We supply own-label flying toys to a large retail chain, which reopens our price every year. Its range for buyers of 14 and up lacks a big, steady craft for beginners, so we need a hexacopter drone with prop guards.

1. Size class: 460 mm across the guards, corner to corner. Height no more than 100 mm, for the carton.
2. Under 250 g ready to fly. Many countries ask more of the owner above that.
3. It runs on our shared pack: two cells, 7.4 V, 700 mAh, 60 x 30 x 14 mm, 36 g, with an XT30 plug and a three-pole XH charging plug. Buyers charge it outside the craft and change it without tools.
4. Ten minutes of hover on a charge.
5. Full-throttle lift of at least 1.3 times its own weight.
6. A 5 N push anywhere on a guard must not bring it into the propeller. If a propeller is blocked, all motors must be off within a second.
7. It must survive a 1 m fall onto a wooden floor, and a blow from above must not reach the pack. Leave 25 mm free under the body for carpet and short grass.
8. It pairs with our present 2.4 GHz transmitter, switches on from above, and has lights visible from below that also warn of a low battery.
9. No wires visible from above. Propellers, guards and feet must come off with one small screwdriver.
10. 60,000 a year. This sits at the cheap end of the middle shelf. Cost comes before refinement, and we must be able to offer savings each year.
11. The maker is a plastics moulder with hand assembly benches. Its moulds only open and shut, with no sliding cores, and it has no equipment for welding plastics.

## Design

**How much propeller fits in 460 mm**

Six shafts on a hexagon stand as far from each other as from the centre. I allow 16 mm between neighbouring discs, and 14.5 mm from blade tip to the guard's outer edge. With shaft radius R, R + (R − 16)/2 + 14.5 = 230, so R = 149 mm and the propeller is 133 mm across. Larger discs need less power for the same lift, so I use all of it.

My mass budget is 207 g. Six hollow arms have a lot of skin, and the shells could take the craft to about 237 g, so I size the drives for that. Each rotor then carries 0.39 N in hover.

**Choices that set the layout**

| Question | Option | Result at the brief's limits |
|---|---|---|
| Drive | 8.5 mm motor, 133 mm propeller on its shaft | Motor gives 0.77 mN·m continuously; hover needs 4.0. Fails |
| | Same motor, 65 mm propeller on its shaft | Ideal hover power rises by 133/65, about double. Flight time fails |
| | **Same motor, one gear stage, 133 mm propeller** | Chosen |
| Body | Six arms bolted to a hub | Six more mouldings and six loaded joints |
| | **Two shells that form hub and arms together** | Chosen; needs two large moulds |
| Guard | Full ring round each rotor | 162 mm rings on 149 mm centres collide |
| | **Separate outward arc on each rotor** | Chosen; a broken one is replaced alone |

**Turning a large propeller with a cheap motor**

The motor is a brushed coreless type, 8.5 x 20 mm, giving 0.96 mN·m per ampere. An 8-tooth nylon pinion drives a 55-tooth acetal gear at module 0.4: ratio 6.875, centres 12.6 mm. I take 88% through the gears.

- Hover: 4.0 / (6.875 x 0.88 x 0.96) = 0.69 A, against a rated 0.8 A.
- Full throttle: 6.1 mN·m takes 1.05 A. That is above the rating, so it is for short bursts.
- Winding heat in hover: 0.7² x 2.7 Ω = 1.3 W. Its way out is two slots in the motor cap and six small ones in the pod's deck, which aren't yet shown to suffice.

The rotor shaft runs in two oiled bronze bushes, 22.3 mm apart between middles. At full throttle the tooth force is 6.1 / 11 / cos 20° = 0.59 N, which puts 0.67 N on the lower bush. That is 0.17 MPa at 0.69 m/s, or 0.12 MPa·m/s. Oiled bronze commonly takes over ten times that, so this load needs no ball bearings.

Rotor thrust pulls the shaft up until the gear's hub runs against the lower bush. One nylon carrier holds both bushes and the motor, so a single moulding sets the gear centres. The shells clamp it between ledges below and the pod's deck above.

**Two shells and no sliding cores**

The seam runs along the arms, 58 mm above the floor. Walls are about 1 mm. Twenty-four screws from below close the shells: 18 in bosses and one in a lug at each arm's tip. Wires lie inside the arms, nipped in moulded combs just under the seam, which keep them clear of the closing shells.

The arm roots gather toward the nose, giving a long, a middle and a short pair. The pack sits 16.5 mm toward the tail to balance them. I estimate the centre of mass within 5 mm of the rotor centre.

Two canopy posts stand over the battery bay's side walls, so a blow on the canopy passes beside the pack. Four nylon legs take the landing, with feet 122 to 129 mm apart across the craft and 88 mm along it.

**Guards that a wall meets first**

Each rim reaches 81 mm from its shaft; the blade reaches 66.5 mm. The rim lies just below the blade tips on two forked spokes. Polypropylene bends and recovers, but rods of about 3 mm are springy. Drawn as they are, they miss the 5 N push, so thicker ones must replace them.

**Changing the pack without tools**

The bay leaves 0.6 to 0.75 mm on each side of the pack, taken up by two foam pads. The door has two moulded trunnions on springy fingers and a U-shaped latch whose barbs lie 0.75 mm over a ledge. The mould's upper half reaches down through openings in the bay's roof to form the ledge and the hinge cradles, so no slides are needed.

**Board, wiring and the blocked rotor**

A 40 x 52 mm flight board above the bay carries the radio, gyro, one transistor and shunt per motor, and a latching switch under the canopy button. A stalled motor would draw over 2.7 A through a 2 A socket. The controller therefore holds each motor to 1.4 A. It also judges current against voltage: a blocked motor draws its voltage / 2.7 Ω, a turning one at most 1.05 x 2.7 / 7.4 = 38% of that. If one draws over 60% for half a second, all six are cut. The supply has a 10 A fuse and the XT30 is rated 15 A; full throttle takes about 6.4 A. One LED board in each arm shines through a clear lens and is to blink at low voltage.

**Materials and processes**

At 60,000 a year, moulds pay for every plastic piece. There are thirteen moulded shapes.

| Piece | No. | Material | Process and what it asks |
|---|---|---|---|
| Upper, lower shell | 1 + 1 | ABS | Injection moulded; draft, even walls |
| Motor cap, button, door | 6, 1, 1 | ABS | Injection moulded; gates on hidden edges where possible |
| Carrier, pinion | 6, 6 | PA6 | Injection moulded; room for swelling |
| Main gear | 6 | Acetal | Injection moulded; teeth and bore in the same mould half |
| Propellers, left and right | 3 + 3 | PP | Injection moulded |
| Guard | 6 | PP | Injection moulded; parting follows the rods' middles |
| Leg | 4 | PA6 | Injection moulded |
| Lens | 6 | PC | Injection moulded, polished |
| Rotor shaft | 6 | Stainless steel 304 | Cold headed, tapped, ground |
| Bush | 12 | Bronze | Sintered, sized |
| Flight and light boards | 1 + 6 | FR4 | Etched, placed, soldered |
| Bay pad | 2 | Foam | Die cut |

Motors, switch, connectors, antenna, pack and 44 screws are bought.

**Building and repairing it**

1. Press the bushes into the carrier, drop the shaft in, and press on the gear against a 0.4 mm feeler.
2. Push in the motor with its pinion.
3. Set pads, lenses, light boards and drives in the lower shell, then the flight board.
4. Lay and plug in the wires, place the caps, and close the upper shell with screws from below.
5. Add legs, guards and propellers, then pack and door.

Propellers, guards and legs each come off with one cross-head screw. For a motor, the propellers and the two rear legs come off first, then the shells open.

**Check against the brief**

- **460 mm across:** met; 2 x (149 + 81) = 460 mm.
- **Height:** met; 89 mm to the propeller hubs, against 100 mm.
- **Under 250 g:** to be tested. Budget 207 g, possibly 237 g; thicker guard rods would make that 219 g, possibly 249 g.
- **Shared pack, changed without tools:** fits and opens by hand; the latch's release force is to be tested.
- **Ten minutes:** to be tested; 5.18 Wh / 27 W = 11.5 min from a full discharge, so little is spare. At 249 g hover would take 27 x (249/237)^1.5 = 29 W, which leaves 10.7 min. Ten minutes then take over 93% of the charge, so the low-battery limit must leave no more than 6% unused.
- **Lift:** to be tested. Estimated 6 x 0.56 = 3.36 N, which is 1.38 times 249 g.
- **5 N on a guard:** missed. I estimate contact at 2 N on a rim end, 3.5 N between and 8 N at the crown. If that blocks the propeller, the motors should cut out, but thicker rods are the real cure and cost mass: 1.3 times as thick, and grown away from the blades, they should hold 2 x 1.3^4 = 5.7 N at a rim end. That adds 12 g to the rods' 17 g. How such rods join at the forks with rounded corners has still to be worked out, and the 2 N is an estimate, so a trial guard must pass the push before the mould is cut.
- **Blocked propeller:** to be tested; the cut-off is set to half a second, but it depends on the controller telling a stall from full throttle. Below 1.4 x 2.7 = 3.8 V a blocked motor stays under the 1.4 A limit, so the controller judges current against voltage. A winding whose resistance has risen by 30% with heat still draws 1 / 1.3 = 77% when blocked, against the 60% that trips the cut-off and 38% at full throttle.
- **1 m fall, blow from above:** both to be tested. A blow on the canopy passes beside the pack, but one on the button itself can go through switch and board to a post on the bay's roof. The bare roof there, a strip 5 mm wide, would bend the 0.6 mm to the pack at about 1 N. Two ribs 4.5 mm high therefore lead the load to the bay's side walls, 32 mm apart. With ABS at 2,200 MPa and a section of 39 mm⁴, they bend as far at 48 x 2,200 x 39 x 0.6 / 32³ = 75 N. Their upper edges reach ABS's yield, about 45 MPa, a little sooner: 45 x 39 / 3.3 x 4 / 32 = 66 N, 27 times the craft's weight.
- **25 mm under the body:** met; 31 mm under the door's ribs.
- **Transmitter, switch, lights:** switch and lights met, with the button on top of the canopy and six lenses facing down; the low-battery blink has still to be programmed. The radio must match the present transmitter's protocol, which I have yet to ask for; pairing and range to be tested.
- **No wires visible from above:** met at the motor caps, missed at the canopy. Round cooling holes over the motor's leads would show them, so each cap has only two slots, one over the motor's near edge and one between motor and shaft. These are 1.1 mm wide in a 1.2 mm roof, 3.1 mm above the motor, so the eye reaches 3.1 x 1.1 / 1.2 = 2.8 mm behind them; the leads start 3.4 mm behind. With so little opening, the motor's temperature in hover must be tested; if it runs too hot, the cap's two slots must be made longer but no wider, which lets the eye reach no nearer to the leads. The canopy's honeycomb has eight open cells, 1.7 mm wide in a roof 1.7 mm thick, so the eye reaches as far sideways as it looks down. The short arms' light leads pass 17 mm below the outermost cells and only 13 mm to the side, so they can be glimpsed at a slant. All eight cells must be made blind like the others, and the flight board's temperature tested.
- **One screwdriver:** met; the 16 screws in propellers, guards and legs have the same cross recess.
- **Open-and-shut moulds, no welding:** met as drawn; ledge and hinge cradles are formed through the bay's roof, and the moulded pieces are screwed, clamped, pressed or snapped together.
- **Cost:** not costed; price and yearly savings must be worked out before moulds are ordered.

Two more weak spots remain. Both propellers fit every shaft, so a user can fit the wrong hand. Raised dots, moulded on each propeller and on the arm behind its motor cap, show which goes where: one for anticlockwise, two for clockwise. The gears run dry, and their life is to be tested, as is the wear of the main gear's hub against its bush.

The model that follows lacks the thicker guard rods and still has the honeycomb's open cells. Before release:

1. Work out the guard's forks and draw the thicker rods; close the honeycomb's open cells.
2. Weigh the craft, then test hover and lift; if any falls short, mass must come out of the shells.
3. Get the transmitter's protocol and match the radio to it, program the cut-off and the blink, then test push, blocked propeller, fall, blow, latch, radio, gear wear, and the temperatures of motor and flight board.

design.py (build123d, millimetres) builds the pieces and their assembly, and ends with product, the parts list, where each made piece names the folder of its shop programs. Its other words: bodies: what moves as one, the first standing still; joins: how the copies of a body hold; joints: a tree, each at 0 in the pose drawn; after: joints that move first; holds_by: the pair that keeps a setting, or hand, or load; lifted: off the floor for this move; stops: copies that meet at the end of a range; couples: gears, screws, belts and cables; cables: drawn only; order: each copy with the way it comes from, and how far; show: about six seconds of the product at work; comes_out: pulls right out; limbs: a latch, tab or flap that bends as part of its piece; yearly: how many are made in a year; spec: the ratings, loads, sizes and flows of such a product; drives: what moves each axis; balances: it walks, flies, swims or balances. Part 1 of 2:

FILE: design.py
"""Toy hexacopter, 460 mm: two moulded shells, six geared brushed drives, guards, legs, flight board and a 2S pack."""

import functools
import math
from bisect import bisect

from build123d import *


# Heights are measured from the seam between the shells, unless a comment says otherwise.
SEAM = 58  # above the floor
WALL = 1.0
DRAFT = 1.0
SHUT_OFF = 3  # lean of the faces where a mould's halves shut on each other
RIB = 0.9
ROTOR_CIRCLE = 149

# Rotors: the arm that carries each, its side, its sense (1 anticlockwise from above) and where its blade points
ROTORS = [("long", 1, -1, 145), ("middle", 1, 1, 93), ("short", 1, -1, 49), ("short", -1, 1, 133), ("middle", -1, -1, 86), ("long", -1, 1, 22)]

# Arms of the right side: bearing of the shaft from the centre, and heading of the arm at its pod
BEARING = {"long": 60, "middle": 0, "short": -60}
HEADING = {"long": 72, "middle": 14, "short": -60}
POD_R, DECK, WELL = 13.2, 5, 9
ARM_FLOOR = 6.5
# Arm rows: distance inboard of the shaft, right edge, left edge, height above and depth below the seam
POD_ROWS = [(s, -w, w, DECK, WELL) for s, w in ((0, POD_R), (3, 12.8), (6, 11.8), (10, 10.3), (14, 9.2), (17, 8.8))]
ARM_ROWS = {
    "long": POD_ROWS + [(22, -8.3, 8.7, DECK, 8.2), (31, -8.3, 8.8, 5.8, ARM_FLOOR), (60, -9.3, 10, 8, ARM_FLOOR), (85, -9.8, 11.8, 9, 7), (110, -10.6, 14, 10, 7.5), (150, -10, 15, 11, 8), (176, -9, 12, 11, 8)],
    "middle": POD_ROWS + [(22, -8.6, 8.3, DECK, 8.2), (31, -9.6, 7.5, 5.8, ARM_FLOOR), (60, -14.5, 5.3, 8, ARM_FLOOR), (84, -18.2, 4.4, 9.5, 7.5), (110, -20.2, 4.2, 11.2, 9), (122, -20.2, 4.8, 12.4, 10), (130, -20.2, 5, 14.6, 10), (137, -20, 5, 17.4, 10), (143, -19.6, 5, 18.2, 10)],
    "short": POD_ROWS + [(22, -8.3, 8.2, DECK, 8.2), (31, -8.5, 7.8, 5.8, ARM_FLOOR), (60, -13.2, 7.9, 8, ARM_FLOOR), (88, -18.8, 8.1, 9.5, 7), (104, -21.5, 8, 10, 7)],
}
# Arm sections: distance inboard, corner, crown, lean of the sides in degrees
TOP_SECTION = [(0, 2, 0, 3), (21, 2, 0, 3), (42, 4, 0.6, 8), (180, 5, 1, 12)]
BLEND_SECTION = TOP_SECTION[:3] + [(108, 4.7, 0.9, 11), (126, 5.2, 1.3, 16), (144, 5, 2.2, 22)]  # the middle arms, which rise into the canopy
BELLY_SECTION = [(0, 2, 0, 2), (20, 2, 0, 2), (32, 3.5, 0, 3), (180, 4.5, 0, 5)]
# The strake along the outer edge of each long arm, in rows like the arm's
STRAKE_ROWS = [(70, -8.2, -1, 3.5, 3.2), (75, -11.2, -2, 5, 3.6), (108, -12.5, -3, 5.5, 3.6), (146, -11.5, -2, 6, 3.6), (151, -8.8, -1, 4.5, 3.2)]
STRAKE_SECTION = [(0, 2, 0, 5), (180, 2, 0, 5)]
# Grooves on the arms: both ends of each, as (distance inboard, across)
GROOVE_W, GROOVE_DEPTH, RECESS_DRAFT = 2.3, 0.85, 38
GROOVES = {
    "long": [((85, 5.8), (98.5, -4.6)), ((91.8, 6.4), (106, -4.8)), ((98.6, 7), (113.5, -5))],
    "middle": [((88, 0), (90.3, -9.5)), ((93, 0), (95.4, -10.2)), ((98, 0), (100.6, -10.9)), ((103, 0), (105.8, -11.6))],
    "short": [((73.3, -1.2), (72.4, -8)), ((78.6, -1), (77.6, -8.7)), ((83.6, -0.8), (82.4, -9.5))],
}
POD_SLOTS, POD_SLOT, POD_SLOT_ANGLE = [(-2.6, 8.3), (-5, 7.8), (-7.4, 7.2)], (2.6, 1.0), 115
LUG_AT, LUG_D, LUG_UP, LUG_DOWN = 15, 4.2, 4.9, 2.6

# Canopy: half outlines at the seam from tail to nose, and contours as (height, share of the width, share of the length)
SPINE_PLAN = [(0, 72.3), (7.5, 71.2), (12.5, 68.2), (17, 62), (20, 45), (23, 20), (25.4, -8), (25.4, -29), (21.4, -46), (18.4, -55), (14, -61.5), (7.6, -64.6), (0, -65.5)]
CHEEK_PLAN = [(0, 64), (11, 63.8), (18, 62.6), (21.7, 60), (24.4, 53.5), (27.2, 40), (28.1, 27), (28, 9), (27.2, -12), (23, -26), (12, -33), (0, -34)]
CHEEK_TOP = [(0, 1, 1), (7, 0.965, 0.97), (13, 0.85, 0.86), (17.5, 0.65, 0.68), (20, 0.42, 0.48)]
SPINE_BELLY = [(0, 1, 1), (-6, 0.96, 0.98), (-12, 0.82, 0.92)]
CHEEK_BELLY = [(0, 1, 1), (-4.5, 0.965, 0.975), (-9, 0.85, 0.9)]
RIDGE = [(72.6, 0), (71.6, 6.5), (68.5, 11.8), (62, 16), (45, 21), (20, 24.5), (-2, 25.6), (-20, 25), (-40, 22), (-52, 18), (-60, 12.5), (-64.2, 6.5), (-65.9, 0)]  # y and height of the top
SPINE_SHARE, SPINE_CROWN_R, SPINE_EDGE = 0.66, 75, 2.6  # the top facet's share of the width, its crown, its rounded edge
# Honeycomb: cells in each row from the button toward the nose, and the open ones as (row, half pitches from the middle)
HONEY_Y, HONEY_PITCH, HONEY_CELL, HONEY_DEPTH = -42, (2.4, 3.15), (1.7, 3.4), 0.6
HONEY_THROUGH = 3  # depth to which the open cells are cut
HONEY_ROWS = (1, 2, 7, 8, 7, 4)
HONEY_OPEN = [(0, 0), (3, 3), (3, 7), (4, 0), (5, 3)]
BUTTON_Y, BUTTON_R, BUTTON_CORNER, BUTTON_GAP = -17, 4.8, 1.7, 0.2
BUTTON_TOP, BUTTON_TILT, BUTTON_COLLAR, BUTTON_FLANGE, BUTTON_SOCKET, BUTTON_NIP, COLLAR_LEAD = 26.8, 3.5, 22, 1.2, 2.5, 0.04, 0.4

# Screws and bosses
SCREW_D, PILOT, SCREW_CLEAR, HEAD_CLEAR, BOSS_D = 1.7, 1.35, 1.9, 3.8, 3.6
SCREW_L, GUARD_SCREW_L, SCREW_SEAT = 6, 8, 2.2
ARM_BOSSES = {"long": (27, 66, 118), "middle": (27, 66, 110), "short": (27, 87)}
ARM_RIBS = {"long": (45, 82, 100), "middle": (45, 86), "short": (45, 68)}
TAIL_BOSS = (8, 58)
CANOPY_POST, CANOPY_POST_D = (16.4, 24), 2.4  # one on each side wall of the bay, so that a blow on the canopy passes beside the pack
EAR_H, EAR_GAP = 1.5, 0.15

# Drive
MODULE, PINION_TEETH, GEAR_TEETH, SHIFT, BACKLASH = 0.4, 8, 55, 0.45, 0.055
RATIO = GEAR_TEETH / PINION_TEETH
MOTOR_AT = MODULE * (PINION_TEETH + GEAR_TEETH) / 2
MOTOR_D, MOTOR_L, MOTOR_SHAFT_D, MOTOR_SHAFT_L = 8.5, 20, 1.0, 4.8  # 8520 coreless motor
PLATE_Z, PLATE_T, CARRIER_R = -4, 1.2, 11.9
MOTOR_Z = PLATE_Z + PLATE_T
SLEEVE_D, SLEEVE_H, TUBE_D, TUBE_TOP = 10, 12, 6.9, 20.3
MOTOR_NIP = 0.15  # of each rib on the slit sleeve's jaws, which still grip when the nylon has swollen and is warm
CARRIER_SPOKES, CARRIER_POST_AT, CARRIER_PEG, CARRIER_PEG_D = (0, 88, -88), 9.6, (-15, 6.1), 1.4
BUSH_D, BUSH_BORE, BUSH_L = 5, 2, 2
JOURNAL, END_FLOAT = 1.96, 0.4  # the float is set with a feeler as the gear is pressed on; it leaves the nylon tube room to swell and warm
GEAR_Z, GEAR_W, GEAR_HUB_D, SHAFT_END = -6.9, 2, 4.4, -8.4
KNURL_BLANK, KNURL_D, KNURL_TOP = 1.8, 1.9, -4.8  # the shaft's tip before and after knurling: its crests pass the bushes with 0.1 to spare
PINION_Z, PINION_W, PINION_BORE = -7.4, 3, MOTOR_SHAFT_D - 0.01
COLLAR_D, HEX_AF, HEX_Z, SHAFT_TOP = 3.5, 3, 21.7, 27.5
PROP_SCREW_D, PROP_SCREW_L, TAP_DRILL, TAP_DEPTH, TAP_HOLE = 1.6, 4, 1.25, 3.6, 4.6
BITE = 0.1  # by so much across a knurl or a set of ribs is tight

# Motor cap: half widths at its top round the shaft and round the motor
CAP_TOP, CAP_WALL, CAP_DRAFT, CAP_EDGE_R = 21.5, 1.0, 2, 1.1
CAP_NECK, CAP_BULB, CAP_BULB_AT, CAP_WAIST_R, CAP_FLANGE = 4.6, 5.8, 13.4, 30, 6.1
CAP_FOOT = DECK - WALL - CAP_WALL
CAP_SLOTS = [(-5.9, 4.8), (-8.8, 3.6)]
CAP_POST, CAP_POST_GAP = (-11.8, 2.7), 0.3

# Propeller rows: radius, leading edge, trailing edge, and their heights from the hub's top, thickness and camber
PROP_TOP, HUB_D, HUB_RING, HUB_SINK, BLADE_EDGE = 30, 6, 0.6, 1.3, 0.6
BLADE_ROWS = [(0, 5.6, -5.6, -0.8, -0.8, 1.6, 0), (5, 5.9, -6.2, -0.5, -1.7, 1.6, 0.1), (12, 6.5, -9.2, 0, -4.4, 1.4, 0.5), (19, 6.9, -12.3, 0.2, -6.6, 1.2, 0.9), (22, 7, -12.1, 0.2, -6.5, 1.2, 0.9),
              (44, 7.2, -6.6, 0, -3.5, 1, 0.6), (58, 6.9, -3.4, -0.2, -2.1, 0.9, 0.4), (63.5, 5.5, -2.1, -0.4, -1.7, 0.9, 0.2), (66.5, 3.2, -1.5, -0.8, -1.5, 0.9, 0.1)]

# Raised dots that match each propeller to its arms, one for anticlockwise and two for clockwise; their places from the shaft on blade and arm
MARK_D, MARK_H, MARKS = 1.4, 0.4, {1: (0,), -1: (1.5, -1.5)}
PROP_MARK_AT, ARM_MARK_AT = 9.5, 25

# Guard, about its shaft with x outward
GUARD_REACH, RIM_D, SPOKE_D, BRANCH_D, GUARD_BLEND = 81, 3.1, 3.4, 2.8, 1
RIM_R = GUARD_REACH - RIM_D / 2
SPOKE_Z, FORK_Z, RIM_Z = DECK + SPOKE_D / 2 + 0.1, 12, 23
SPOKE_ROOT, FORK = (6, 6), (48.6, 38.2)
RIM_PATH = [(*FORK, 0), (48, 43.5, 0.08), (44, 51, 0.42), (39, 59, 0.87), (37, 63, 0.98), (38.8, 65.8, 1), (43.5, 64.8, 1), (54, 57, 1), (64.5, 46, 1), (72.6, 32.3, 1), (77.7, 16.5, 1), (RIM_R, 0, 1)]  # x, y, share of the rise
BRANCH_PATH = [(*FORK, 0), (53, 38.6, 0.08), (61, 37.3, 0.5), (68.5, 34.4, 0.93), (72.6, 32.3, 1)]
ROOT_R, ROOT_ANGLE, ROOT_T, GUARD_SCREW_AT = 11.1, 72, 3.8, 8.5
GUARD_PEG, GUARD_PEG_D, GUARD_PEG_L = (5, 7), 2.2, 4

# Legs: place of the screw and heading, for the right side; path and widths from the screw, heights above the floor
LEGS = [(20.8, 16.4, 20), (20.6, -32.5, -30)]
LEG_SEAT, LEG_PAD, LEG_PEG_AT, LEG_PEG_D = -13, (7.2, 2.4), 4.6, 2
LEG_TOP = SEAM + LEG_SEAT
FOOT_AT, FOOT_R, FOOT_H, FOOT_HEEL = 46.5, 6.4, 4.2, 3.5
FOOT_RIB = (12, 5, 0.6)  # length, width, and height above the foot
LEG_PATH = [(4, LEG_TOP - 0.6), (13, 40.5), (24, 28), (34, 12.5), (40, 4.4), (FOOT_AT, FOOT_H / 2)]
LEG_WIDTHS, LEG_DEPTHS = (7, 5.4), (4, 2.6)  # at the root and at the foot

# Battery, bay and door
PACK, PACK_Y, PACK_Z = (30, 60, 14), 16.5, -20.6
PACK_PLAY, STOP_FLARE, STOP_LEAD = 0.6, 3, 0.6  # the end stops flare to 62.4 apart, so that the pack can tilt out between them, and end in a lead-in
BAY_W, BAY_FRONT, BAY_REAR, BAY_ROOF, BAY_MOUTH = PACK[0] + 1.2, -43, 51.7, -6, -22.2
BAY_WINDOWS, LEAD_WINDOW = [(-22.5, -11), (-6, 9), (15, 29), (35, 45)], (6.5, 11, -30, -22)
BAY_DRAFT, BAY_WALL = 0.6, 0.95
BAY_PAD, BAY_PAD_CORNER, BAY_PAD_DOWN = (24, 8, 1), 1.5, 5.2  # foam on both walls, squeezed a third by the pack
DOOR_T, DOOR_GAP, KNUCKLE_R = 1.1, 0.25, 2.2
DOOR_INNER = BAY_MOUTH + DOOR_T
# Hinge: a trunnion on each of the door's two springy fingers passes a slot in the post's cheek and snaps into the cradle behind it
HINGE_Y, HINGE_Z, HINGE_POST, HINGE_CHEEK, CRADLE = 50.3, BAY_MOUTH + KNUCKLE_R, 12.4, 1.2, 1.8
TRUNNION_D, TRUNNION_HOLE, TRUNNION_GRIP = 2.2, 2.4, 0.8
FINGER_W, FINGER_L, FINGER_SLIT, DOOR_TIE = 2.4, 16, 1.2, 3
DOOR_HALF, DOOR_NECK = BAY_W / 2 + BAY_WALL + 0.2, HINGE_POST - 0.4  # half widths, and between the hinge posts
DOOR_SIDE_Z, DOOR_SIDES, REAR_SILL = -15.7, (BAY_FRONT + 5, HINGE_Y - 5.6), -17  # top and ends of the door's side walls; the opening that it swings through
DOOR_RIB_X, DOOR_RIB, DOOR_RIB_RUN = DOOR_NECK - FINGER_W / 2, (2.2, 3.9), (5, 22, 58)  # its width and depth; where it is full, falls and ends, from the hinge
# Latch: about 4 N on its tab draw the barbs off the ledge
LEDGE_Y, LEDGE_Z = BAY_FRONT + 1, -19.5
LATCH_W, LATCH_T, LATCH_GAP, LATCH_TOP, BARB, LATCH_SWING = 10, 1.7, 1.1, -10, 0.9, 6
LATCH_FACE = LEDGE_Y + 0.15
LATCH_ROOT = LATCH_FACE + 2 * LATCH_T + 2.4
LATCH_MIDDLE = LATCH_ROOT - 0.2 - LATCH_T - LATCH_GAP / 2
TAB_Z, TAB_LIP, TAB_GUARD = BAY_MOUTH - 4, (5, 0.8, 1), (8.5, 4.4, 16)  # the lip's width, reach and height; place, depth and length of the ribs that guard the tab

# Lights
LIGHT_AT, LENS, LENS_FLANGE, LENS_DEEP, LENS_T = 45, (19, 6.2), (26, 8), 2.6, 1.1
LENS_Z, LENS_GAP, LENS_RIB = WALL - ARM_FLOOR + 0.2, 0.2, 1
LIGHT_BOARD, LIGHT_CORNER, LIGHT_PEG_AT, LIGHT_PEG_HOLE, LIGHT_POST_AT = (26, 6, 0.8), 1.5, 11, 1.5, 8.5
LIGHT_PADS = {1: (-5.8, 0), -1: (-3.2, 0)}  # plus and minus

# Flight board
BOARD, BOARD_Y, BOARD_Z, BOARD_HOLE, BOARD_CORNER = (40, 52, 1.0), -10.5, EAR_H, SCREW_CLEAR, 2
BOARD_REST = (0, -8.5)  # post under the board, beside the switch
ROOF_RIB_AT, ROOF_RIB_TOP = 1.8, -0.5  # two ribs across the bay's roof, on either side of that post, lead a blow on the button to the bay's side walls
BOARD_TOP = BOARD_Z + BOARD[2]
BOARD_POSTS = [(x, BOARD_Y + y) for y in (22.5, -22.5) for x in (14, -14)]
SOCKET_X = 16.8
MOTOR_SOCKET_Y = {"long": 5, "middle": -7.4, "short": -19.8}
LIGHT_SOCKET_Y = {arm: y - 6.2 for arm, y in MOTOR_SOCKET_Y.items()}
POWER_Y, ANTENNA_AT, ANTENNA = -26.5, (-3, 13.4), (4, 25)  # the antenna's bend and its straight
SWITCH, SWITCH_PITCH, SWITCH_HOLE, PLUNGER, SWITCH_LATCHED, SWITCH_TRAVEL = 8, (2.5, 5.4), 0.9, (3, 2, 5.5), 1.5, 2.5  # 8 x 8 latching push switch, 13.5 high
# Connectors: pitch, pin, hole in the board, socket length, width and height, plug's height above the socket
MOTOR_JACK = (2.0, 0.5, 0.75, 5.9, 4.5, 6, 2)  # JST PH
LIGHT_JACK = (1.25, 0.3, 0.5, 4.25, 3.2, 4.2, 1.4)  # Molex PicoBlade
JACK_WALL = 0.5
WIRE_D, POWER_WIRE_D, BALANCE_WIRE_D, WIRE_HOLE, POWER_WIRE_HOLE = 0.7, 1.5, 1.1, 0.8, 1.2
POWER_PADS = {1: (0, POWER_Y - 1.25), -1: (0, POWER_Y + 1.25)}  # plus and minus of the pigtail

# The plugs that lie on their leads in front of the pack
XT30, XT30_PITCH, XT30_PIN, XT30_CUP = (10.2, 5.2), 5, 2, (2.7, 3.2)  # section, pins and solder cups of an XT30
XT30_SHROUD, XT30_GRIP, XT30_NOSE, XT30_Y = 10, 3.6, 5.8, -30.5  # lengths, and the pair's place
BALANCE, BALANCE_PITCH, BALANCE_AT = (9.8, 5.7, 7.5), 2.5, (-10.4, -39.3)  # JST XH, 3 poles
POWER_BEND, BALANCE_BEND = 4.6, 3.5

# Harness of the right side: the pairs run under the seam, nipped on either side of each arm's bosses, then through these points to the board's edge
LANE, LANE_Z, WIRE_GAP, WIRE_BEND, RISER_X = 3.6, -1.2, WIRE_D, 2.2, 21.6
COMB_NIP, COMB_JAW = 0.1, 1.2  # by so much a notch is narrower than what it holds; width of its jaws
HARNESS = {
    ("long", 1): [(28.3, 11), (23.5, 6.8)], ("long", -1): [(33, 6), (24, -0.1)],
    ("middle", 1): [(36, -30), (29.5, -22.5), (26.3, -14), (23.3, -9.4)], ("middle", -1): [(36, -36), (28.5, -28), (25.6, -20.5), (23.1, -15.7)],
    ("short", 1): [(25.8, -45), (25, -33), (22.9, -22.1)], ("short", -1): [(21.6, -49), (23, -38), (22.5, -28.5)],
}

UP = (Align.CENTER, Align.CENTER, Align.MIN)
DOWN = (Align.CENTER, Align.CENTER, Align.MAX)


def slope(degrees):
    return math.tan(math.radians(degrees))


def between(rows, x):
    """The row at x, on curves that pass through the given rows, start level and never overshoot."""
    rates = [[(v - u) / (b[0] - a[0]) for u, v in zip(a[1:], b[1:])] for a, b in zip(rows, rows[1:])]
    slopes = [[0] * len(rates[0]), *([2 * p * q / (p + q) if p * q > 0 else 0 for p, q in zip(a, b)] for a, b in zip(rates, rates[1:])), rates[-1]]
    k = min(max(bisect([row[0] for row in rows], x) - 1, 0), len(rows) - 2)
    h = rows[k + 1][0] - rows[k][0]
    t = (x - rows[k][0]) / h
    return [(1 + 2 * t) * (1 - t) ** 2 * a + t * (1 - t) ** 2 * h * p + t * t * (3 - 2 * t) * b + t * t * (t - 1) * h * q for a, b, p, q in zip(rows[k][1:], rows[k + 1][1:], slopes[k], slopes[k + 1])]


def stations(start, end, step):
    count = round(abs(end - start) / step)
    return [start + (end - start) * k / count for k in range(count + 1)]


def cone(d, z0, z1, at=(0, 0), draft=DRAFT):
    """A round boss or pin, d across at z0, that widens by its draft toward z1."""
    base, length = Plane((*at, z0), z_dir=(0, 0, z1 - z0)), abs(z1 - z0)
    return Solid.make_cone(d / 2, d / 2 + length * slope(draft), length, base) if draft else Solid.make_cylinder(d / 2, length, base)


def peg(d, z0, z1, at):
    """A straight peg from z0, with a chamfer at z1."""
    pin = cone(d, z0, z1, at, 0)
    return pin.chamfer(0.3, None, pin.faces().sort_by(Axis.Z)[-1 if z1 > z0 else 0].edges())


def wedge(x0, x1, y0, y1, z0, z1, draft=DRAFT):
    """A rib or pocket of this plan at z0, that widens by its draft toward z1."""
    grown = abs(z1 - z0) * slope(draft)
    return Solid.make_loft([Wire.make_polygon([(x0 - g, y0 - g, z), (x1 + g, y0 - g, z), (x1 + g, y1 + g, z), (x0 - g, y1 + g, z)]) for z, g in ((z0, 0), (z1, grown))], ruled=True)


def sided(degrees, side):
    return degrees if side > 0 else 180 - degrees


def shaft_place(arm, side=1):
    """At a rotor's shaft on the seam, x pointing away from the centre."""
    return Rot(0, 0, sided(BEARING[arm], side)) * Pos(ROTOR_CIRCLE, 0)


def pod_place(arm, side=1):
    """At a rotor's shaft on the seam, x pointing outward along the arm."""
    return shaft_place(arm, side) * Rot(0, 0, side * (HEADING[arm] - BEARING[arm]))


def arm_middle(arm, s):
    right, left = between(ARM_ROWS[arm], s)[:2]
    return (right + left) / 2


def along_arm(arm, s, side=1):
    """On the arm's middle line, s inboard of the shaft, in the pod's frame."""
    turn = math.degrees(math.atan2(arm_middle(arm, s - 10) - arm_middle(arm, s + 10), 20))
    return Pos(-s, side * arm_middle(arm, s)) * Rot(0, 0, side * turn)


def leg_places():
    return [Pos(side * x, y) * Rot(0, 0, sided(heading, side)) for x, y, heading in LEGS for side in (1, -1)]


# ---------------------------------------------------------------- outer bodies


def arm_edges(rows, sections, s, up, inset):
    """The outline of half an arm from seam to seam: side, corner, crown, corner, side."""
    right, left, high, low = between(rows, s)
    corner, crown, lean = between(sections, s)
    rise = (between(rows, s + 1)[2] - high) * (up > 0)
    high, corner, middle = (high if up > 0 else low) - inset * math.hypot(1, rise), corner - 0.8 * inset, (right + left) / 2
    peak, ends = Vector(-s, middle, up * (high + crown)), []
    for y, way in ((right + inset, 1), (left - inset, -1)):
        foot, knee = Vector(-s, y, 0), Vector(-s, y + way * slope(lean) * (high - crown), up * (high - crown))
        ends.append((foot, knee + (foot - knee).normalized() * corner, knee, knee + (peak - knee).normalized() * corner))
    a, b = ends
    return [Edge.make_line(*a[:2]), Edge.make_bezier(*a[1:]), Edge.make_bezier(a[3], peak, b[3]), Edge.make_bezier(*b[:0:-1]), Edge.make_line(b[1], b[0])]


def arm_sections(rows, sections, up, inset, spots):
    outlines = [arm_edges(rows, sections, s, up, inset) for s in spots]
    return [Face(Wire([*edges, Edge.make_line(edges[-1] @ 1, edges[0] @ 0)])) for edges in outlines]


@functools.cache
def arm_body(arm, up, inset=0.0):
    """Half an arm with its round pod, above (1) or below (-1) the seam; with an inset, the room in it."""
    sections = BELLY_SECTION if up < 0 else BLEND_SECTION if arm == "middle" else TOP_SECTION
    side, corner = arm_edges(ARM_ROWS[arm], sections, 0, up, inset)[:2]
    with BuildPart() as body:
        loft(arm_sections(ARM_ROWS[arm], sections, up, inset, [ARM_ROWS[arm][-1][0] * t**1.2 for t in stations(0, 1, 1 / 28)]))
        inner = Wire.make_polygon([corner @ 1, (0, 0, (corner @ 1).Z), (0, 0, 0), side @ 0], close=False)
        revolve(Face(Wire([side, corner, *inner.edges()])), Axis.Z, 180)
        if arm == "long":
            loft(arm_sections(STRAKE_ROWS, STRAKE_SECTION, up, inset, [row[0] for row in STRAKE_ROWS]), ruled=True)
    return body.part


def contours(plan, levels, inset):
    """Level sections of a canopy body; with an inset, those of the room in it."""
    ring = plan + [(-x, y) for x, y in plan[-2:0:-1]]
    rings = [[Vector(x * wide, y * long, z) for x, y in ring] for z, wide, long in levels]
    spacing = [0]
    for a, b in zip(rings[0], rings[0][1:] + rings[0][:1]):
        spacing.append(spacing[-1] + (b - a).length)
    faces = []
    for k, points in enumerate(rings):
        line = Edge.make_spline(points, periodic=True, parameters=spacing)
        below, above = rings[max(k - 1, 0)], rings[min(k + 1, len(rings) - 1)]
        moved = []
        for point, t, a, b in zip(points, spacing, below, above):
            inward = Vector(line.geom_adaptor().DN(t, 1)).normalized().cross(Vector(0, 0, 1))
            moved.append(point + inward * inset * math.hypot(1, (b - a).dot(inward) / (b - a).Z))
        faces.append(Face(Wire([Edge.make_spline(moved, periodic=True, parameters=spacing)])))
    return faces


def crossing(line, y):
    """The point of an outline at y."""
    return next(a + (b - a) * ((y - a.Y) / (b.Y - a.Y)) for a, b in zip(line, line[1:]) if a.Y >= y > b.Y)


def ridge_line(inset=0.0):
    line = Edge.make_spline([(0, y, z) for y, z in RIDGE])
    return [line @ t + (line % t).cross(Vector(-inset, 0, 0)) for t in stations(0, 1, 0.004)]


@functools.cache
def spine_body(inset=0.0):
    """The canopy's middle: full flanks, and a crowned top facet between two rounded edges."""
    outline, ridge, faces = contours(SPINE_PLAN, SPINE_BELLY, inset)[0].edge(), ridge_line(inset), []
    tail, nose = 0.01, 0.49
    for t in stations(0, 1, 1 / 26):
        foot = outline @ (tail + (nose - tail) * (t - 0.1 * math.sin(2 * math.pi * t)))
        half, y, high = foot.X, foot.Y, crossing(ridge, foot.Y).Z
        facet = SPINE_SHARE * (half + inset) - 0.6 * inset
        crown, edge = min(facet**2 / (2 * SPINE_CROWN_R), high / 5), min(SPINE_EDGE - 0.6 * inset, facet / 3, high / 4)
        flank, knee, peak = Vector(half - 0.04 * high, y, 0.55 * high), Vector(facet, y, high - crown), Vector(0, y, high + crown)
        right = [foot, flank, knee + (flank - knee).normalized() * edge, knee, knee + (peak - knee).normalized() * edge]
        net = [*right, peak, *(Vector(-p.X, y, p.Z) for p in right[::-1])]
        faces.append(Face(Wire([*(Edge.make_bezier(*net[k:k + 3]) for k in range(0, 10, 2)), Edge.make_line(net[-1], foot)])))
    with BuildPart() as body:
        loft(faces)
    return body.part


@functools.cache
def canopy_body(inset=0.0):
    """The spine, and the cheeks that swell out of it."""
    with BuildPart() as body:
        add(spine_body(inset))
        loft(contours(CHEEK_PLAN, CHEEK_TOP, inset))
    return body.part


@functools.cache
def hull_body(inset=0.0):
    with BuildPart() as body:
        for plan, levels in ((SPINE_PLAN, SPINE_BELLY), (CHEEK_PLAN, CHEEK_BELLY)):
            with BuildPart():
                loft(contours(plan, levels, inset))
                if inset:
                    split(bisect_by=Plane.XY.offset(levels[-1][0] + inset))
    return body.part


def cap_plan(z, grow=0.0):
    """The cap's keyhole outline at a height: a round at the shaft, a round at the motor, and a waist between."""
    grow += (CAP_TOP - z) * slope(CAP_DRAFT)
    near, far = CAP_NECK + CAP_WAIST_R, CAP_BULB + CAP_WAIST_R
    x = (near**2 - far**2 + CAP_BULB_AT**2) / (2 * CAP_BULB_AT)
    waist, bulb = Vector(-x, math.sqrt(near**2 - x**2)), Vector(-CAP_BULB_AT, 0)
    a, b = waist.normalized() * (CAP_NECK + grow), bulb + (waist - bulb).normalized() * (CAP_BULB + grow)
    with BuildSketch(Plane.XY.offset(z)) as plan:
        with BuildLine():
            ThreePointArc((a.X, -a.Y), (CAP_NECK + grow, 0), a)
            ThreePointArc(b, (-CAP_BULB_AT - CAP_BULB - grow, 0), (b.X, -b.Y))
            for way in (1, -1):
                ThreePointArc((a.X, way * a.Y), (waist.X, way * (waist.Y - CAP_WAIST_R + grow)), (b.X, way * b.Y))
        make_face()
    return plan.sketch


def button_plan(z, grow=0.0):
    """The button's rounded triangle, about its own centre."""
    with BuildSketch(Plane.XY.offset(z)) as plan:
        RegularPolygon(BUTTON_R + grow, 3, major_radius=False, rotation=-90)
        fillet(plan.vertices(), BUTTON_CORNER + grow)
    return plan.sketch


def on_top(body, x, y):
    """The point of a body's top at x, y, and its normal."""
    return body.find_intersection_points(Axis((x, y, 40), (0, 0, -1)))[0]


def hand_marks(body, x, sense):
    """The dots for a rotor's sense, on a body's top about x."""
    tops = [on_top(body, x + way, 0)[0] for way in MARKS[sense]]
    return [cone(MARK_D, top.Z + MARK_H, top.Z - 0.5, (top.X, top.Y)) for top in tops]


def grooves(arm, wall=0.0):
    """An arm's grooves, with sloping sides; with a wall, the swellings behind them."""
    cutters = []
    for (s0, y0), (s1, y1) in GROOVES[arm]:
        a, b = on_top(arm_body(arm, 1), -s0, y0)[0], on_top(arm_body(arm, 1), -s1, y1)[0]
        middle, normal = on_top(arm_body(arm, 1), -(s0 + s1) / 2, (y0 + y1) / 2)
        way = (b - a).normalized()
        top = Plane((a + b + middle * 2) / 4, x_dir=way, z_dir=normal - way * normal.dot(way))
        with BuildPart() as cutter:
            for z in (-GROOVE_DEPTH - wall, 0.6):
                width = GROOVE_W + 2 * (z * slope(RECESS_DRAFT) + wall * math.hypot(1, slope(RECESS_DRAFT)))
                with BuildSketch(top.offset(z)):
                    RectangleRounded((b - a).length + width, width, width / 4)
            loft()
        cutters.append(cutter.part)
    return cutters


def honeycomb():
    """The cells of the honeycomb's right half: open ones, and blind ones with sloping sides."""
    w, h, cells = HONEY_CELL[0] / 2, HONEY_CELL[1] / 2, []
    corners = [(0, h), (-w, h / 3), (-w, -h / 3), (0, -h), (w, -h / 3), (w, h / 3)]
    for row, count in enumerate(HONEY_ROWS):
        for k in range(count - 1, -1, -2):
            middle, normal = on_top(spine_body(), k * HONEY_PITCH[0] / 2, HONEY_Y - row * HONEY_PITCH[1])
            levels = ((-HONEY_THROUGH, 1), (1, 1)) if (row, k) in HONEY_OPEN else ((-HONEY_DEPTH, 0.45), (0.25, 1.2))
            cells.append(Solid.make_loft([Wire.make_polygon([middle + Vector(x, y, -(x * normal.X + y * normal.Y) / normal.Z) * size + Vector(0, 0, z) for x, y in corners]) for z, size in levels], ruled=True))
    return cells


def layer(plan, body, depth):
    """What lies within a plan and less than depth under the body's top."""
    with BuildPart() as part:
        extrude(plan.moved(Pos(0, 0, 2)), 40, dir=(0, 0, 1))
        add(body.moved(Pos(0, 0, -depth)), mode=Mode.SUBTRACT)
    return part.part


def guard_seat(arm):
    """The guard's frame within the pod's."""
    return Rot(0, 0, BEARING[arm] - HEADING[arm])


def guard_pegs():
    return [(GUARD_PEG[0], way * GUARD_PEG[1]) for way in (1, -1)]


def right_arms(arm_part):
    return [arm_part(arm).moved(pod_place(arm)) for arm in BEARING]


def right_half(body):
    with BuildPart() as half:
        add(body)
        split(bisect_by=Plane.YZ.offset(0), keep=Keep.TOP)
    return half.part


def shell_screws(sides=(1, -1)):
    """Where the screws that close the shells stand, the lugs apart."""
    spots = [(pod_place(arm) * Pos(-s, arm_middle(arm, s))).position for arm in BEARING for s in ARM_BOSSES[arm]]
    return [(side * x, y) for side in sides for x, y in [*((p.X, p.Y) for p in spots), TAIL_BOSS]]


def light_place(arm, side=1):
    return pod_place(arm, side) * along_arm(arm, LIGHT_AT, side)


# ---------------------------------------------------------------- upper shell: the right half is built, then mirrored


def upper_arm_skin(arm):
    with BuildPart() as skin:
        add(arm_body(arm, 1))
        add(grooves(arm), mode=Mode.SUBTRACT)
        # screw lug at the tip
        with BuildSketch():
            with Locations((LUG_AT - 1.5, 0)):
                SlotCenterToCenter(3, LUG_D)
        extrude(amount=LUG_UP, taper=DRAFT)
        # openings in the deck: motor cap and vents
        with BuildSketch(Plane.XY.offset(CAP_FOOT - 0.6)):
            add(cap_plan(CAP_FOOT, 0.1).moved(Pos(0, 0, -CAP_FOOT)))
            for way in (1, -1):
                with Locations(*[(x, way * y) for x, y in POD_SLOTS]):
                    SlotOverall(*POD_SLOT, rotation=way * POD_SLOT_ANGLE)
        extrude(amount=DECK, mode=Mode.SUBTRACT)
        # holes for the guard's screw and pegs
        holes = [cone(PILOT, -1, DECK + 1, (GUARD_SCREW_AT, 0), 0.5), *(cone(GUARD_PEG_D + 0.06, DECK - GUARD_PEG_L - 0.5, DECK + 1, at, 0.5) for at in guard_pegs())]
        add([hole.moved(guard_seat(arm)) for hole in holes], mode=Mode.SUBTRACT)
    return skin.part


def upper_arm_room(arm):
    with BuildPart() as room:
        add(arm_body(arm, 1, WALL))
        # the roof follows the grooves; bosses for the guard's screw and pegs
        bosses = [cone(BOSS_D, -1, DECK, (GUARD_SCREW_AT, 0)), *(cone(GUARD_PEG_D + 2 * RIB, DECK - GUARD_PEG_L, DECK, at) for at in guard_pegs())]
        add([*grooves(arm, WALL), *(boss.moved(guard_seat(arm)) for boss in bosses)], mode=Mode.SUBTRACT)
    return room.part


@functools.cache
def upper_skin():
    """The upper shell's outside as one solid, with its recesses and openings."""
    with BuildPart() as skin:
        add(right_half(canopy_body()))
        button = Solid.extrude(button_plan(BUTTON_COLLAR - 1, BUTTON_GAP).face(), (0, 0, 10)).moved(Pos(0, BUTTON_Y))
        add([button, *honeycomb()], mode=Mode.SUBTRACT)
        add(right_arms(upper_arm_skin))
    return skin.part


@functools.cache
def upper_room():
    """The room in the upper shell, less its bosses, the canopy's posts and the button's collar."""
    with BuildSketch() as vent:
        with Locations((0, HONEY_Y - 2.7 * HONEY_PITCH[1])):
            RectangleRounded(21, 21, 8)
    with BuildPart() as room:
        add(right_half(canopy_body(WALL)))
        collar = Solid.extrude(button_plan(BUTTON_COLLAR, BUTTON_GAP + WALL).face(), (0, 0, 5)).moved(Pos(0, BUTTON_Y))
        add([collar, layer(vent.sketch, spine_body(WALL), HONEY_DEPTH)], mode=Mode.SUBTRACT)
        # lead-in at the collar's mouth
        mouth = button_plan(BUTTON_COLLAR, BUTTON_GAP + COLLAR_LEAD).moved(Pos(0, BUTTON_Y))
        add(right_half(Solid.extrude_taper(mouth.face(), (0, 0, 2 * COLLAR_LEAD), 40)))
        add(right_arms(upper_arm_room))
        add([cone(CANOPY_POST_D, BAY_ROOF + WALL, BUTTON_TOP, CANOPY_POST, 0.6), *(cone(BOSS_D, 0, 20, at, 0.6) for at in shell_screws([1]))], mode=Mode.SUBTRACT)
    return room.part


def upper_pilots():
    lugs = [cone(PILOT, LUG_UP - WALL, -1, (LUG_AT, 0), 0.5).moved(pod_place(arm)) for arm in BEARING]
    return lugs + [cone(PILOT, SCREW_L - SCREW_SEAT + 0.6, -1, at, 0.5) for at in shell_screws([1])]


def upper_posts():
    """Posts that keep the light boards on their lenses, and the feet of the canopy's posts."""
    tip = LENS_Z + LENS_T + LIGHT_BOARD[2]
    posts = [cone(2.2, tip, between(ARM_ROWS[arm], LIGHT_AT - x)[2] - WALL / 2, (x, 0)).moved(light_place(arm)) for arm in BEARING for x in (LIGHT_POST_AT, -LIGHT_POST_AT)]
    return posts + [cone(CANOPY_POST_D, BAY_ROOF + WALL, 0, CANOPY_POST, 0.6)]


def make_upper_shell():
    with BuildPart() as shell:
        add(upper_skin())
        add([upper_room(), *upper_pilots()], mode=Mode.SUBTRACT)
        add(upper_posts())
        mirror(about=Plane.YZ)
        # a rotor turns against its mirror image, so the dots come last
        add([mark.moved(pod_place(arm, side)) for arm, side, sense, _ in ROTORS for mark in hand_marks(arm_body(arm, 1), -ARM_MARK_AT, sense)])
    return shell.part


# ---------------------------------------------------------------- lower shell: the right half is built, then mirrored


def lower_arm_skin(arm):
    with BuildPart() as skin:
        add(arm_body(arm, -1))
        # screw lug at the tip
        with BuildSketch():
            with Locations((LUG_AT - 1.5, 0)):
                SlotCenterToCenter(3, LUG_D)
        extrude(amount=-LUG_DOWN)
        # spoked floor under the gear, window for the lens, hole in the lug
        with BuildSketch(Plane.XY.offset(-WELL - 1)):
            Circle(9.6)
            Circle(4.2, mode=Mode.SUBTRACT)
            with PolarLocations(0, 2, 45, 180):
                Rectangle(24, 1.8, mode=Mode.SUBTRACT)
            Circle(GEAR_HUB_D / 2 + 0.6)
            with Locations(along_arm(arm, LIGHT_AT)):
                SlotOverall(LENS[0] + 2 * LENS_GAP, LENS[1] + 2 * LENS_GAP)
        extrude(amount=LENS_Z + WELL + 1.3, mode=Mode.SUBTRACT)
        with Locations((LUG_AT, 0)):
            Cylinder(SCREW_CLEAR / 2, 3 * LUG_DOWN, mode=Mode.SUBTRACT)
    return skin.part


def wall_ribs(arm):
    """Where ribs stand on the arm's walls: distance inboard, the wall's inner face, and the way into the arm."""
    return [(s, edge + way * WALL, way) for s in ARM_RIBS[arm] for edge, way in zip(between(ARM_ROWS[arm], s), (1, -1))]


def lower_arm_room(arm):
    ledge = MODULE * (GEAR_TEETH / 2 + 1 - SHIFT) + 0.3
    x, y = CARRIER_PEG
    with BuildPart() as room:
        add(arm_body(arm, -1, WALL))
        # ledges and pegs that seat the carrier
        seats = [wedge(ledge, POD_R, -2, 2, PLATE_Z, -WELL).rotate(Axis.Z, angle) for angle in CARRIER_SPOKES]
        seats += [wedge(x - 1.3, x + 1.3, *sorted((way * (y - 1.3), way * POD_R)), PLATE_Z, -WELL) for way in (1, -1)]
        seats += [cone(CARRIER_PEG_D - 0.06, MOTOR_Z + 0.2, PLATE_Z, (x, way * y)) for way in (1, -1)]
        ribs = [wedge(-s - RIB / 2, -s + RIB / 2, *sorted((face - way, face + way * 2.2)), 0, -WELL - 2, 0.5) for s, face, way in wall_ribs(arm)]
        add(seats + ribs, mode=Mode.SUBTRACT)
        # flat seat for the lens
        with BuildSketch(Plane.XY.offset(LENS_Z)):
            with Locations(along_arm(arm, LIGHT_AT)):
                SlotOverall(LENS_FLANGE[0] + 0.6, LENS_FLANGE[1] + 0.6)
        extrude(amount=-2, mode=Mode.SUBTRACT)
    return room.part


def leg_pedestals(inset=0.0):
    """Flat seats for the legs; with an inset, the rooms in them."""
    with BuildPart() as pedestal:
        with BuildSketch(Plane.XY.offset(-1 + inset)):
            with Locations((LEG_PEG_AT / 2, 0)):
                SlotCenterToCenter(LEG_PEG_AT, LEG_PAD[0] + 2.6 - 2 * inset)
        extrude(amount=LEG_SEAT + 1, taper=4)
    return [pedestal.part.moved(place) for place in leg_places()[::2]]


def pack_stop(way, length, tip):
    """A stop on the bay's side wall for the pack's front (-1) or rear (1)."""
    face, flare = PACK[1] / 2 + PACK_PLAY, (BAY_ROOF - tip) * slope(STOP_FLARE)
    back = face + flare + length
    outline = [(face - slope(STOP_FLARE), BAY_ROOF + 1), (face + flare, tip + 2 * STOP_LEAD), (face + flare + STOP_LEAD, tip), (back, tip), (back + 0.15, BAY_ROOF + 1)]
    with BuildPart() as stop:
        with BuildSketch(Plane.YZ):
            Polygon(*[(PACK_Y + way * y, z) for y, z in outline][::way], align=None)
        extrude(amount=BAY_W, both=True)
        add(wedge(HINGE_POST, BAY_W - 1, BAY_FRONT, BAY_REAR + 2, tip, 0, BAY_DRAFT), mode=Mode.INTERSECT)
    return stop.part


def trunnion_way(x0, x1, z):
    """A slot between x0 and x1 that ends round about the hinge's axis and widens toward its mouth at z."""
    with BuildPart() as slot:
        add(wedge(x0, x1, HINGE_Y - TRUNNION_HOLE / 2, HINGE_Y + TRUNNION_HOLE / 2, HINGE_Z, z, 0.5))
        with Locations(((x0 + x1) / 2, HINGE_Y, HINGE_Z)):
            Cylinder(TRUNNION_HOLE / 2, x1 - x0, rotation=(0, 90, 0))
    return slot.part


def ledge_way(z):
    """A slot that ends on the latch's ledge and widens toward its mouth at z, least along the bay's front wall."""
    front = BAY_FRONT - 0.22
    with BuildPart() as slot:
        add(wedge(-1, LATCH_W / 2 + 0.5, front, LEDGE_Y + 1.5, LEDGE_Z, z, SHUT_OFF))
        add(wedge(-LATCH_W, LATCH_W, front, 0, LEDGE_Z, z, 0.5), mode=Mode.INTERSECT)
    return slot.part


def bay_pocket():
    """The bay from below, less the pack's stops, of which the rear ones are the hinge's posts, and the latch's ledge."""
    with BuildPart() as pocket:
        add(wedge(-1, BAY_W / 2, BAY_FRONT, BAY_REAR, BAY_ROOF, BAY_MOUTH - 1, BAY_DRAFT))
        add([pack_stop(1, 8, BAY_MOUTH), pack_stop(-1, STOP_LEAD + 0.5, DOOR_SIDE_Z + 0.5)], mode=Mode.SUBTRACT)
        add(wedge(-2, LATCH_W / 2, BAY_FRONT - 2, LEDGE_Y, BAY_MOUTH - 1, LEDGE_Z, 0), mode=Mode.SUBTRACT)
        add(trunnion_way(HINGE_POST - 1, HINGE_POST + HINGE_CHEEK, BAY_MOUTH - 1))
    return pocket.part


def bay_block(z0, z1, wall):
    return wedge(-1, BAY_W / 2 + wall, BAY_FRONT - wall - 0.3, BAY_REAR + wall, z0, z1, BAY_DRAFT)


def bay_notches():
    """Room for the door's side walls, and for the door and its ribs as it swings back."""
    return [wedge(BAY_W / 2 - 1, BAY_W / 2 + 2, DOOR_SIDES[0] - DOOR_GAP, DOOR_SIDES[1] + DOOR_GAP, DOOR_SIDE_Z, BAY_MOUTH - 1),
            wedge(-1, DOOR_NECK + 0.15, BAY_REAR - 1, BAY_REAR + 2, REAR_SILL, BAY_MOUTH - 1),
            wedge(DOOR_NECK - FINGER_W - 0.15, DOOR_NECK + 0.15, BAY_REAR - 1, BAY_REAR + 2, REAR_SILL + DOOR_RIB[1], BAY_MOUTH - 1)]


@functools.cache
def lower_skin():
    """The lower shell's outside as one solid, with the bay, the screw wells and the openings."""
    with BuildPart() as skin:
        add(hull_body())
        add(bay_block(BAY_MOUTH, BAY_ROOF, BAY_WALL + 0.2))
        split(bisect_by=Plane.YZ)
        add(right_arms(lower_arm_skin))
        add(leg_pedestals())
        windows = [wedge(*plan, BAY_ROOF - 0.5, BAY_ROOF + WALL + 0.5, 0) for plan in (LEAD_WINDOW, *((-1, LEAD_WINDOW[1], *span) for span in BAY_WINDOWS))]
        wells = [cone(d, z, LEG_SEAT - 1, at, draft) for at in shell_screws([1]) for d, z, draft in ((HEAD_CLEAR, -SCREW_SEAT, 0.6), (SCREW_CLEAR, 1, 0))]
        sockets = [hole.moved(place) for place in leg_places()[::2] for hole in (cone(PILOT, LEG_SEAT + SCREW_L, LEG_SEAT - 1, draft=0.5), cone(LEG_PEG_D + 0.1, LEG_SEAT + 2, LEG_SEAT - 1, (LEG_PEG_AT, 0), 0))]
        add([bay_pocket(), *bay_notches(), *windows, *wells, *sockets], mode=Mode.SUBTRACT)
    return skin.part


def comb(lanes, held, z, top, foot):
    """A rib across x, with a notch at each lane that nips wires of the width "held" at height z, and a lead-in above it."""
    notch = held - COMB_NIP
    with BuildPart() as rib:
        add(wedge(-RIB / 2, RIB / 2, min(lanes) - notch / 2 - COMB_JAW, max(lanes) + notch / 2 + COMB_JAW, top, foot, 0.6))
        with BuildSketch(Plane.YZ):
            with Locations(*[(lane, z) for lane in lanes]):
                Rectangle(notch, 2 * (top - z), align=UP[1:])
            with Locations(*[(lane, top) for lane in lanes]):
                RegularPolygon(notch / 2 + 0.25, 4)
        extrude(amount=RIB, both=True, mode=Mode.SUBTRACT)
    return rib.part


def wire_combs():
    """Combs that hold the pairs under the seam, on both sides of every boss in the arms."""
    one = comb((LANE, -LANE), 2 * WIRE_D, LANE_Z - WIRE_D / 2, 0, LEG_SEAT)
    return [one.moved(pod_place(arm) * along_arm(arm, s)) for arm in BEARING for s in ARM_BOSSES[arm]]


@functools.cache
def lower_room():
    """The room in the lower shell, less the bay, the bosses and the combs."""
    with BuildPart() as room:
        add(right_half(hull_body(WALL)))
        add(right_arms(lower_arm_room))
        add(leg_pedestals(WALL))
        bosses = [cone(HEAD_CLEAR + 2 * RIB, 0, LEG_SEAT, at, 0.6) for at in shell_screws([1])]
        bosses += [cone(BOSS_D, LEG_SEAT + SCREW_L - 1, LEG_SEAT).moved(place) for place in leg_places()[::2]]
        bosses.append(cone(CANOPY_POST_D + 0.6, BAY_ROOF + WALL, LEG_SEAT, CANOPY_POST, 0.6))
        add([bay_block(BAY_ROOF + WALL, LEG_SEAT - 1, BAY_WALL), *bosses, *wire_combs()], mode=Mode.SUBTRACT)
        # the ways down to the top of the latch's ledge, and to the hinge's cradle
        add(right_half(ledge_way(-1)))
        add(trunnion_way(HINGE_POST + HINGE_CHEEK - 0.05, HINGE_POST + HINGE_CHEEK + CRADLE, -1))
    return room.part


def lower_risers():
    """What stands above the seam: the board's posts and the ears that locate the upper shell; and, below it, the ribs on the bay's roof and the comb that grips the pigtail."""
    posts = [cone(BOSS_D, BOARD_Z, BAY_ROOF + WALL / 2, at).cut(cone(PILOT, BOARD_TOP - SCREW_L - 0.6, BOARD_TOP, at, 0.5)) for at in BOARD_POSTS if at[0] > 0]
    posts.append(right_half(cone(BOSS_D, BOARD_Z, BAY_ROOF + WALL / 2, BOARD_REST)))
    half = BAY_W / 2 + BAY_WALL - 0.2
    posts += [right_half(wedge(-half, half, y - RIB / 2, y + RIB / 2, ROOF_RIB_TOP, BAY_ROOF + WALL / 2, 0.5)) for y in (BOARD_REST[1] - ROOF_RIB_AT, BOARD_REST[1] + ROOF_RIB_AT)]
    ears = []
    for arm in BEARING:
        for s, face, way in wall_ribs(arm):
            with BuildPart() as ear:
                with BuildSketch(Plane.YZ.offset(-s)):
                    Polygon(*[(face + way * y, z) for y, z in ((EAR_GAP, 0), (2.2, 0), (2, EAR_H), (EAR_GAP + 0.4, EAR_H))][::way], align=None)
                extrude(amount=RIB / 2, both=True)
            ears.append(ear.part.moved(pod_place(arm)))
    grip = comb([y for _, y in POWER_PADS.values()], POWER_WIRE_D, BOARD_Z - POWER_BEND - POWER_WIRE_D / 2, -1.5, BAY_ROOF + WALL / 2)
    return posts + ears + [grip.moved(Pos(POWER_BEND, 0))]


def make_lower_shell():
    with BuildPart() as shell:
        add(lower_skin())
        add(lower_room(), mode=Mode.SUBTRACT)
        add(lower_risers())
        mirror(about=Plane.YZ)
    return shell.part


# ---------------------------------------------------------------- drive, about the rotor's shaft with x outward along the arm


def cap_body(inset=0.0):
    with BuildPart() as body:
        extrude(cap_plan(CAP_FOOT, -inset), (TUBE_TOP if inset else CAP_TOP) - CAP_FOOT, dir=(0, 0, 1), taper=CAP_DRAFT)
        if not inset:
            fillet(body.faces().sort_by(Axis.Z)[-1].edges(), CAP_EDGE_R)
    return body.part

def make_motor_cap():
    with BuildPart() as cap:
        add(cap_body())
        # flange under the deck
        with BuildSketch(Plane.XY.offset(CAP_FOOT)):
            with Locations((-3, 0)):
                SlotCenterToCenter(6, 2 * CAP_FLANGE)
        extrude(amount=CAP_WALL)
        add(cap_body(CAP_WALL), mode=Mode.SUBTRACT)
        # two posts that keep the motor down in its mesh
        add([cone(1.3, MOTOR_Z + MOTOR_L + CAP_POST_GAP, TUBE_TOP, (CAP_POST[0], way * CAP_POST[1])) for way in (1, -1)])
        # shaft hole and cooling slots
        with BuildSketch(Plane.XY.offset(TUBE_TOP - 1)):
            Circle(COLLAR_D / 2 + 0.35)
            for x, length in CAP_SLOTS:
                with Locations((x, 0)):
                    SlotOverall(length, 1.1, rotation=90)
        extrude(amount=5, mode=Mode.SUBTRACT)
    return cap.part


def make_carrier():
    motor, top = (-MOTOR_AT, 0), MOTOR_Z + SLEEVE_H
    with BuildPart() as carrier:
        # spoked plate over the gear, with two eyes for the pod's pegs
        with BuildSketch(Plane.XY.offset(PLATE_Z)):
            Circle(CARRIER_R)
            Circle(CARRIER_R - 1.3, mode=Mode.SUBTRACT)
            for angle, width in [*((angle, 2.2) for angle in CARRIER_SPOKES), (180, 4)]:
                Rectangle(CARRIER_R - 0.5, width, rotation=angle, align=(Align.MIN, Align.CENTER))
            with Locations(motor):
                Circle(SLEEVE_D / 2 + 0.25)
            with Locations((CARRIER_PEG[0], 0)):
                SlotCenterToCenter(2 * CARRIER_PEG[1], 3.2, rotation=90)
            with Locations(*[(CARRIER_PEG[0], way * CARRIER_PEG[1]) for way in (1, -1)]):
                Circle(CARRIER_PEG_D / 2 + 0.1, mode=Mode.SUBTRACT)
        extrude(amount=PLATE_T)
        # shaft tube, motor sleeve, the web between them, and two posts up to the deck
        add([cone(TUBE_D, TUBE_TOP, PLATE_Z, draft=0.6), cone(SLEEVE_D, top, MOTOR_Z, motor, 0.6), wedge(-MOTOR_AT, 0, -0.5, 0.5, top, MOTOR_Z, 0.6)])
        add([cone(1.6, DECK - WALL, MOTOR_Z, (CARRIER_POST_AT, 0)).rotate(Axis.Z, angle) for angle in CARRIER_SPOKES[1:]])
        # bore, with a seat and a lead-in for a bush at each end
        seat, bore = BUSH_D / 2 + 0.03, BUSH_D / 2 - 0.25
        with BuildSketch(Plane.XZ):
            Polygon((0, PLATE_Z), (seat + 0.2, PLATE_Z), (seat, PLATE_Z + 0.3), (seat, PLATE_Z + BUSH_L), (bore - 0.25, PLATE_Z + BUSH_L), (bore, TUBE_TOP - BUSH_L), (seat, TUBE_TOP - BUSH_L),
                    (seat, TUBE_TOP - 0.3), (seat + 0.2, TUBE_TOP), (0, TUBE_TOP), align=None)
        revolve(axis=Axis.Z, mode=Mode.SUBTRACT)
        # six crush ribs in each seat
        nip = (BUSH_D - BITE) / 2
        for angle in range(0, 360, 60):
            with BuildSketch(Plane(Rot(0, 0, angle) * Rot(90, 0, 0))):
                for mouth, way in ((PLATE_Z, 1), (TUBE_TOP, -1)):
                    Polygon(*[(r, mouth + way * z) for r, z in ((seat + 0.1, 0.3), (seat + 0.1, BUSH_L), (nip, BUSH_L), (nip, 0.6))][::way], align=None)
            revolve(axis=Axis.Z, revolution_arc=20)
        # socket for the 8.5 motor; the pinion passes the floor
        foot, mouth = MOTOR_D / 2 + 0.03, MOTOR_D / 2 + 0.14
        with BuildSketch(Plane.XZ):
            with Locations(motor):
                Polygon((0, PLATE_Z), (2.8, PLATE_Z), (2.8, MOTOR_Z), (foot, MOTOR_Z), (mouth, top), (0, top), align=None)
        revolve(axis=Axis((*motor, 0), (0, 0, 1)), mode=Mode.SUBTRACT)
        # three straight ribs, each with a lead-in: the one toward the shaft sets the gears' centres, and the two on the jaws press the motor against it
        for angle, tight in ((0, 0), (120, MOTOR_NIP), (-120, MOTOR_NIP)):
            grip = MOTOR_D / 2 - tight
            with BuildSketch(Plane(Pos(*motor) * Rot(0, 0, angle) * Rot(90, 0, 0))):
                Polygon((grip, MOTOR_Z), (mouth + 0.2, MOTOR_Z), (mouth + 0.2, top - 0.1), (grip, top - 1.2), align=None)
            extrude(amount=0.3, both=True)
        # slot for the leads, which lets the sleeve spring
        with BuildSketch(Plane.XY.offset(MOTOR_Z)):
            with Locations(motor):
                Polygon((-3.5, 0.9), (-SLEEVE_D, 2.6), (-SLEEVE_D, -2.6), (-3.5, -0.9), align=None)
        extrude(amount=SLEEVE_H + 1, taper=-DRAFT, mode=Mode.SUBTRACT)
    return carrier.part


def make_bush():
    with BuildPart() as bush:
        Cylinder(BUSH_D / 2, BUSH_L, align=UP)
        Hole(BUSH_BORE / 2)
    return bush.part


def shaft_shank(tip_d, journal_d):
    """Radius and height from the point up to the collar: the knurled tip, a cone, and the journal."""
    return [(0, SHAFT_END), (tip_d / 2 - 0.2, SHAFT_END), (tip_d / 2, SHAFT_END + 0.3), (tip_d / 2, KNURL_TOP), (journal_d / 2, PLATE_Z - END_FLOAT), (journal_d / 2, TUBE_TOP)]


def make_rotor_shaft():
    with BuildPart() as shaft:
        # the knurl in the gear's hub is drawn smooth, over its crests
        with BuildSketch(Plane.XZ):
            Polygon(*shaft_shank(KNURL_D, JOURNAL), (COLLAR_D / 2, TUBE_TOP), (COLLAR_D / 2, HEX_Z), (0, HEX_Z), align=None)
        revolve(axis=Axis.Z)
        # hexagon that drives the propeller, tapped M1.6
        with BuildSketch(Plane.XY.offset(HEX_Z)):
            RegularPolygon(HEX_AF / 2, 6, major_radius=False)
        extrude(amount=SHAFT_TOP - HEX_Z)
        point = TAP_DRILL / 2 / slope(59)
        with BuildSketch(Plane.XZ.shift_origin((0, 0, SHAFT_TOP))):
            Polygon((0, 0), (0, -TAP_HOLE - point), (TAP_DRILL / 2, -TAP_HOLE), (TAP_DRILL / 2, -TAP_DEPTH), (PROP_SCREW_D / 2, -TAP_DEPTH), (PROP_SCREW_D / 2, 0), align=None)
        revolve(axis=Axis.Z, mode=Mode.SUBTRACT)
    return shaft.part


def gear_plan(teeth, shift, height=1.0):
    """Involute teeth at 20 degrees, the first on +x."""
    pitch = MODULE * teeth / 2
    base, tip, root = pitch * math.cos(math.radians(20)), pitch + MODULE * (height + shift), pitch - MODULE * (1.4 - shift)
    involute = lambda r: math.tan(a := math.acos(min(base / r, 1))) - a
    half = lambda r: (MODULE * (math.pi / 2 + 2 * shift * slope(20)) - BACKLASH) / (2 * pitch) + involute(pitch) - involute(r)
    start = max(base, root)
    with BuildSketch() as plan:
        with BuildLine():
            for k in range(teeth):
                at = lambda r, way, k=k: Vector(r, 0).rotate(Axis.Z, 360 * k / teeth + way * math.degrees(half(r)))
                for way in (1, -1):
                    ThreePointArc(*(at(r, way) for r in (start, (start + tip) / 2, tip)))
                    if start > root:
                        Line(at(root, way), at(start, way))
                Line(at(tip, -1), at(tip, 1))
                Line(at(root, 1), at(root, -1, k + 1))
        make_face()
    return plan.sketch


def make_main_gear():
    with BuildPart() as gear:
        extrude(gear_plan(GEAR_TEETH, -SHIFT).moved(Pos(0, 0, GEAR_Z)), GEAR_W, dir=(0, 0, 1))
        # thin web with six holes
        with Locations((0, 0, GEAR_Z), (0, 0, GEAR_Z + GEAR_W)):
            Cylinder(9.1, GEAR_W - 1, mode=Mode.SUBTRACT)
        with PolarLocations(5.8, 6):
            Cylinder(2.1, 30, mode=Mode.SUBTRACT)
        # hub, pressed on the shaft's knurl; its nose runs on the lower bush
        top, bore = PLATE_Z - END_FLOAT, (KNURL_D - BITE) / 2
        with BuildSketch(Plane.XZ):
            Polygon((0, SHAFT_END), (GEAR_HUB_D / 2, SHAFT_END), (GEAR_HUB_D / 2, top - 0.4), (GEAR_HUB_D / 2 - 0.4, top), (0, top), align=None)
        revolve(axis=Axis.Z)
        with BuildSketch(Plane.XZ):
            Polygon((0, SHAFT_END), (bore, SHAFT_END), (bore, KNURL_TOP), (bore + 0.25, top), (0, top), align=None)
        revolve(axis=Axis.Z, mode=Mode.SUBTRACT)
    return gear.part
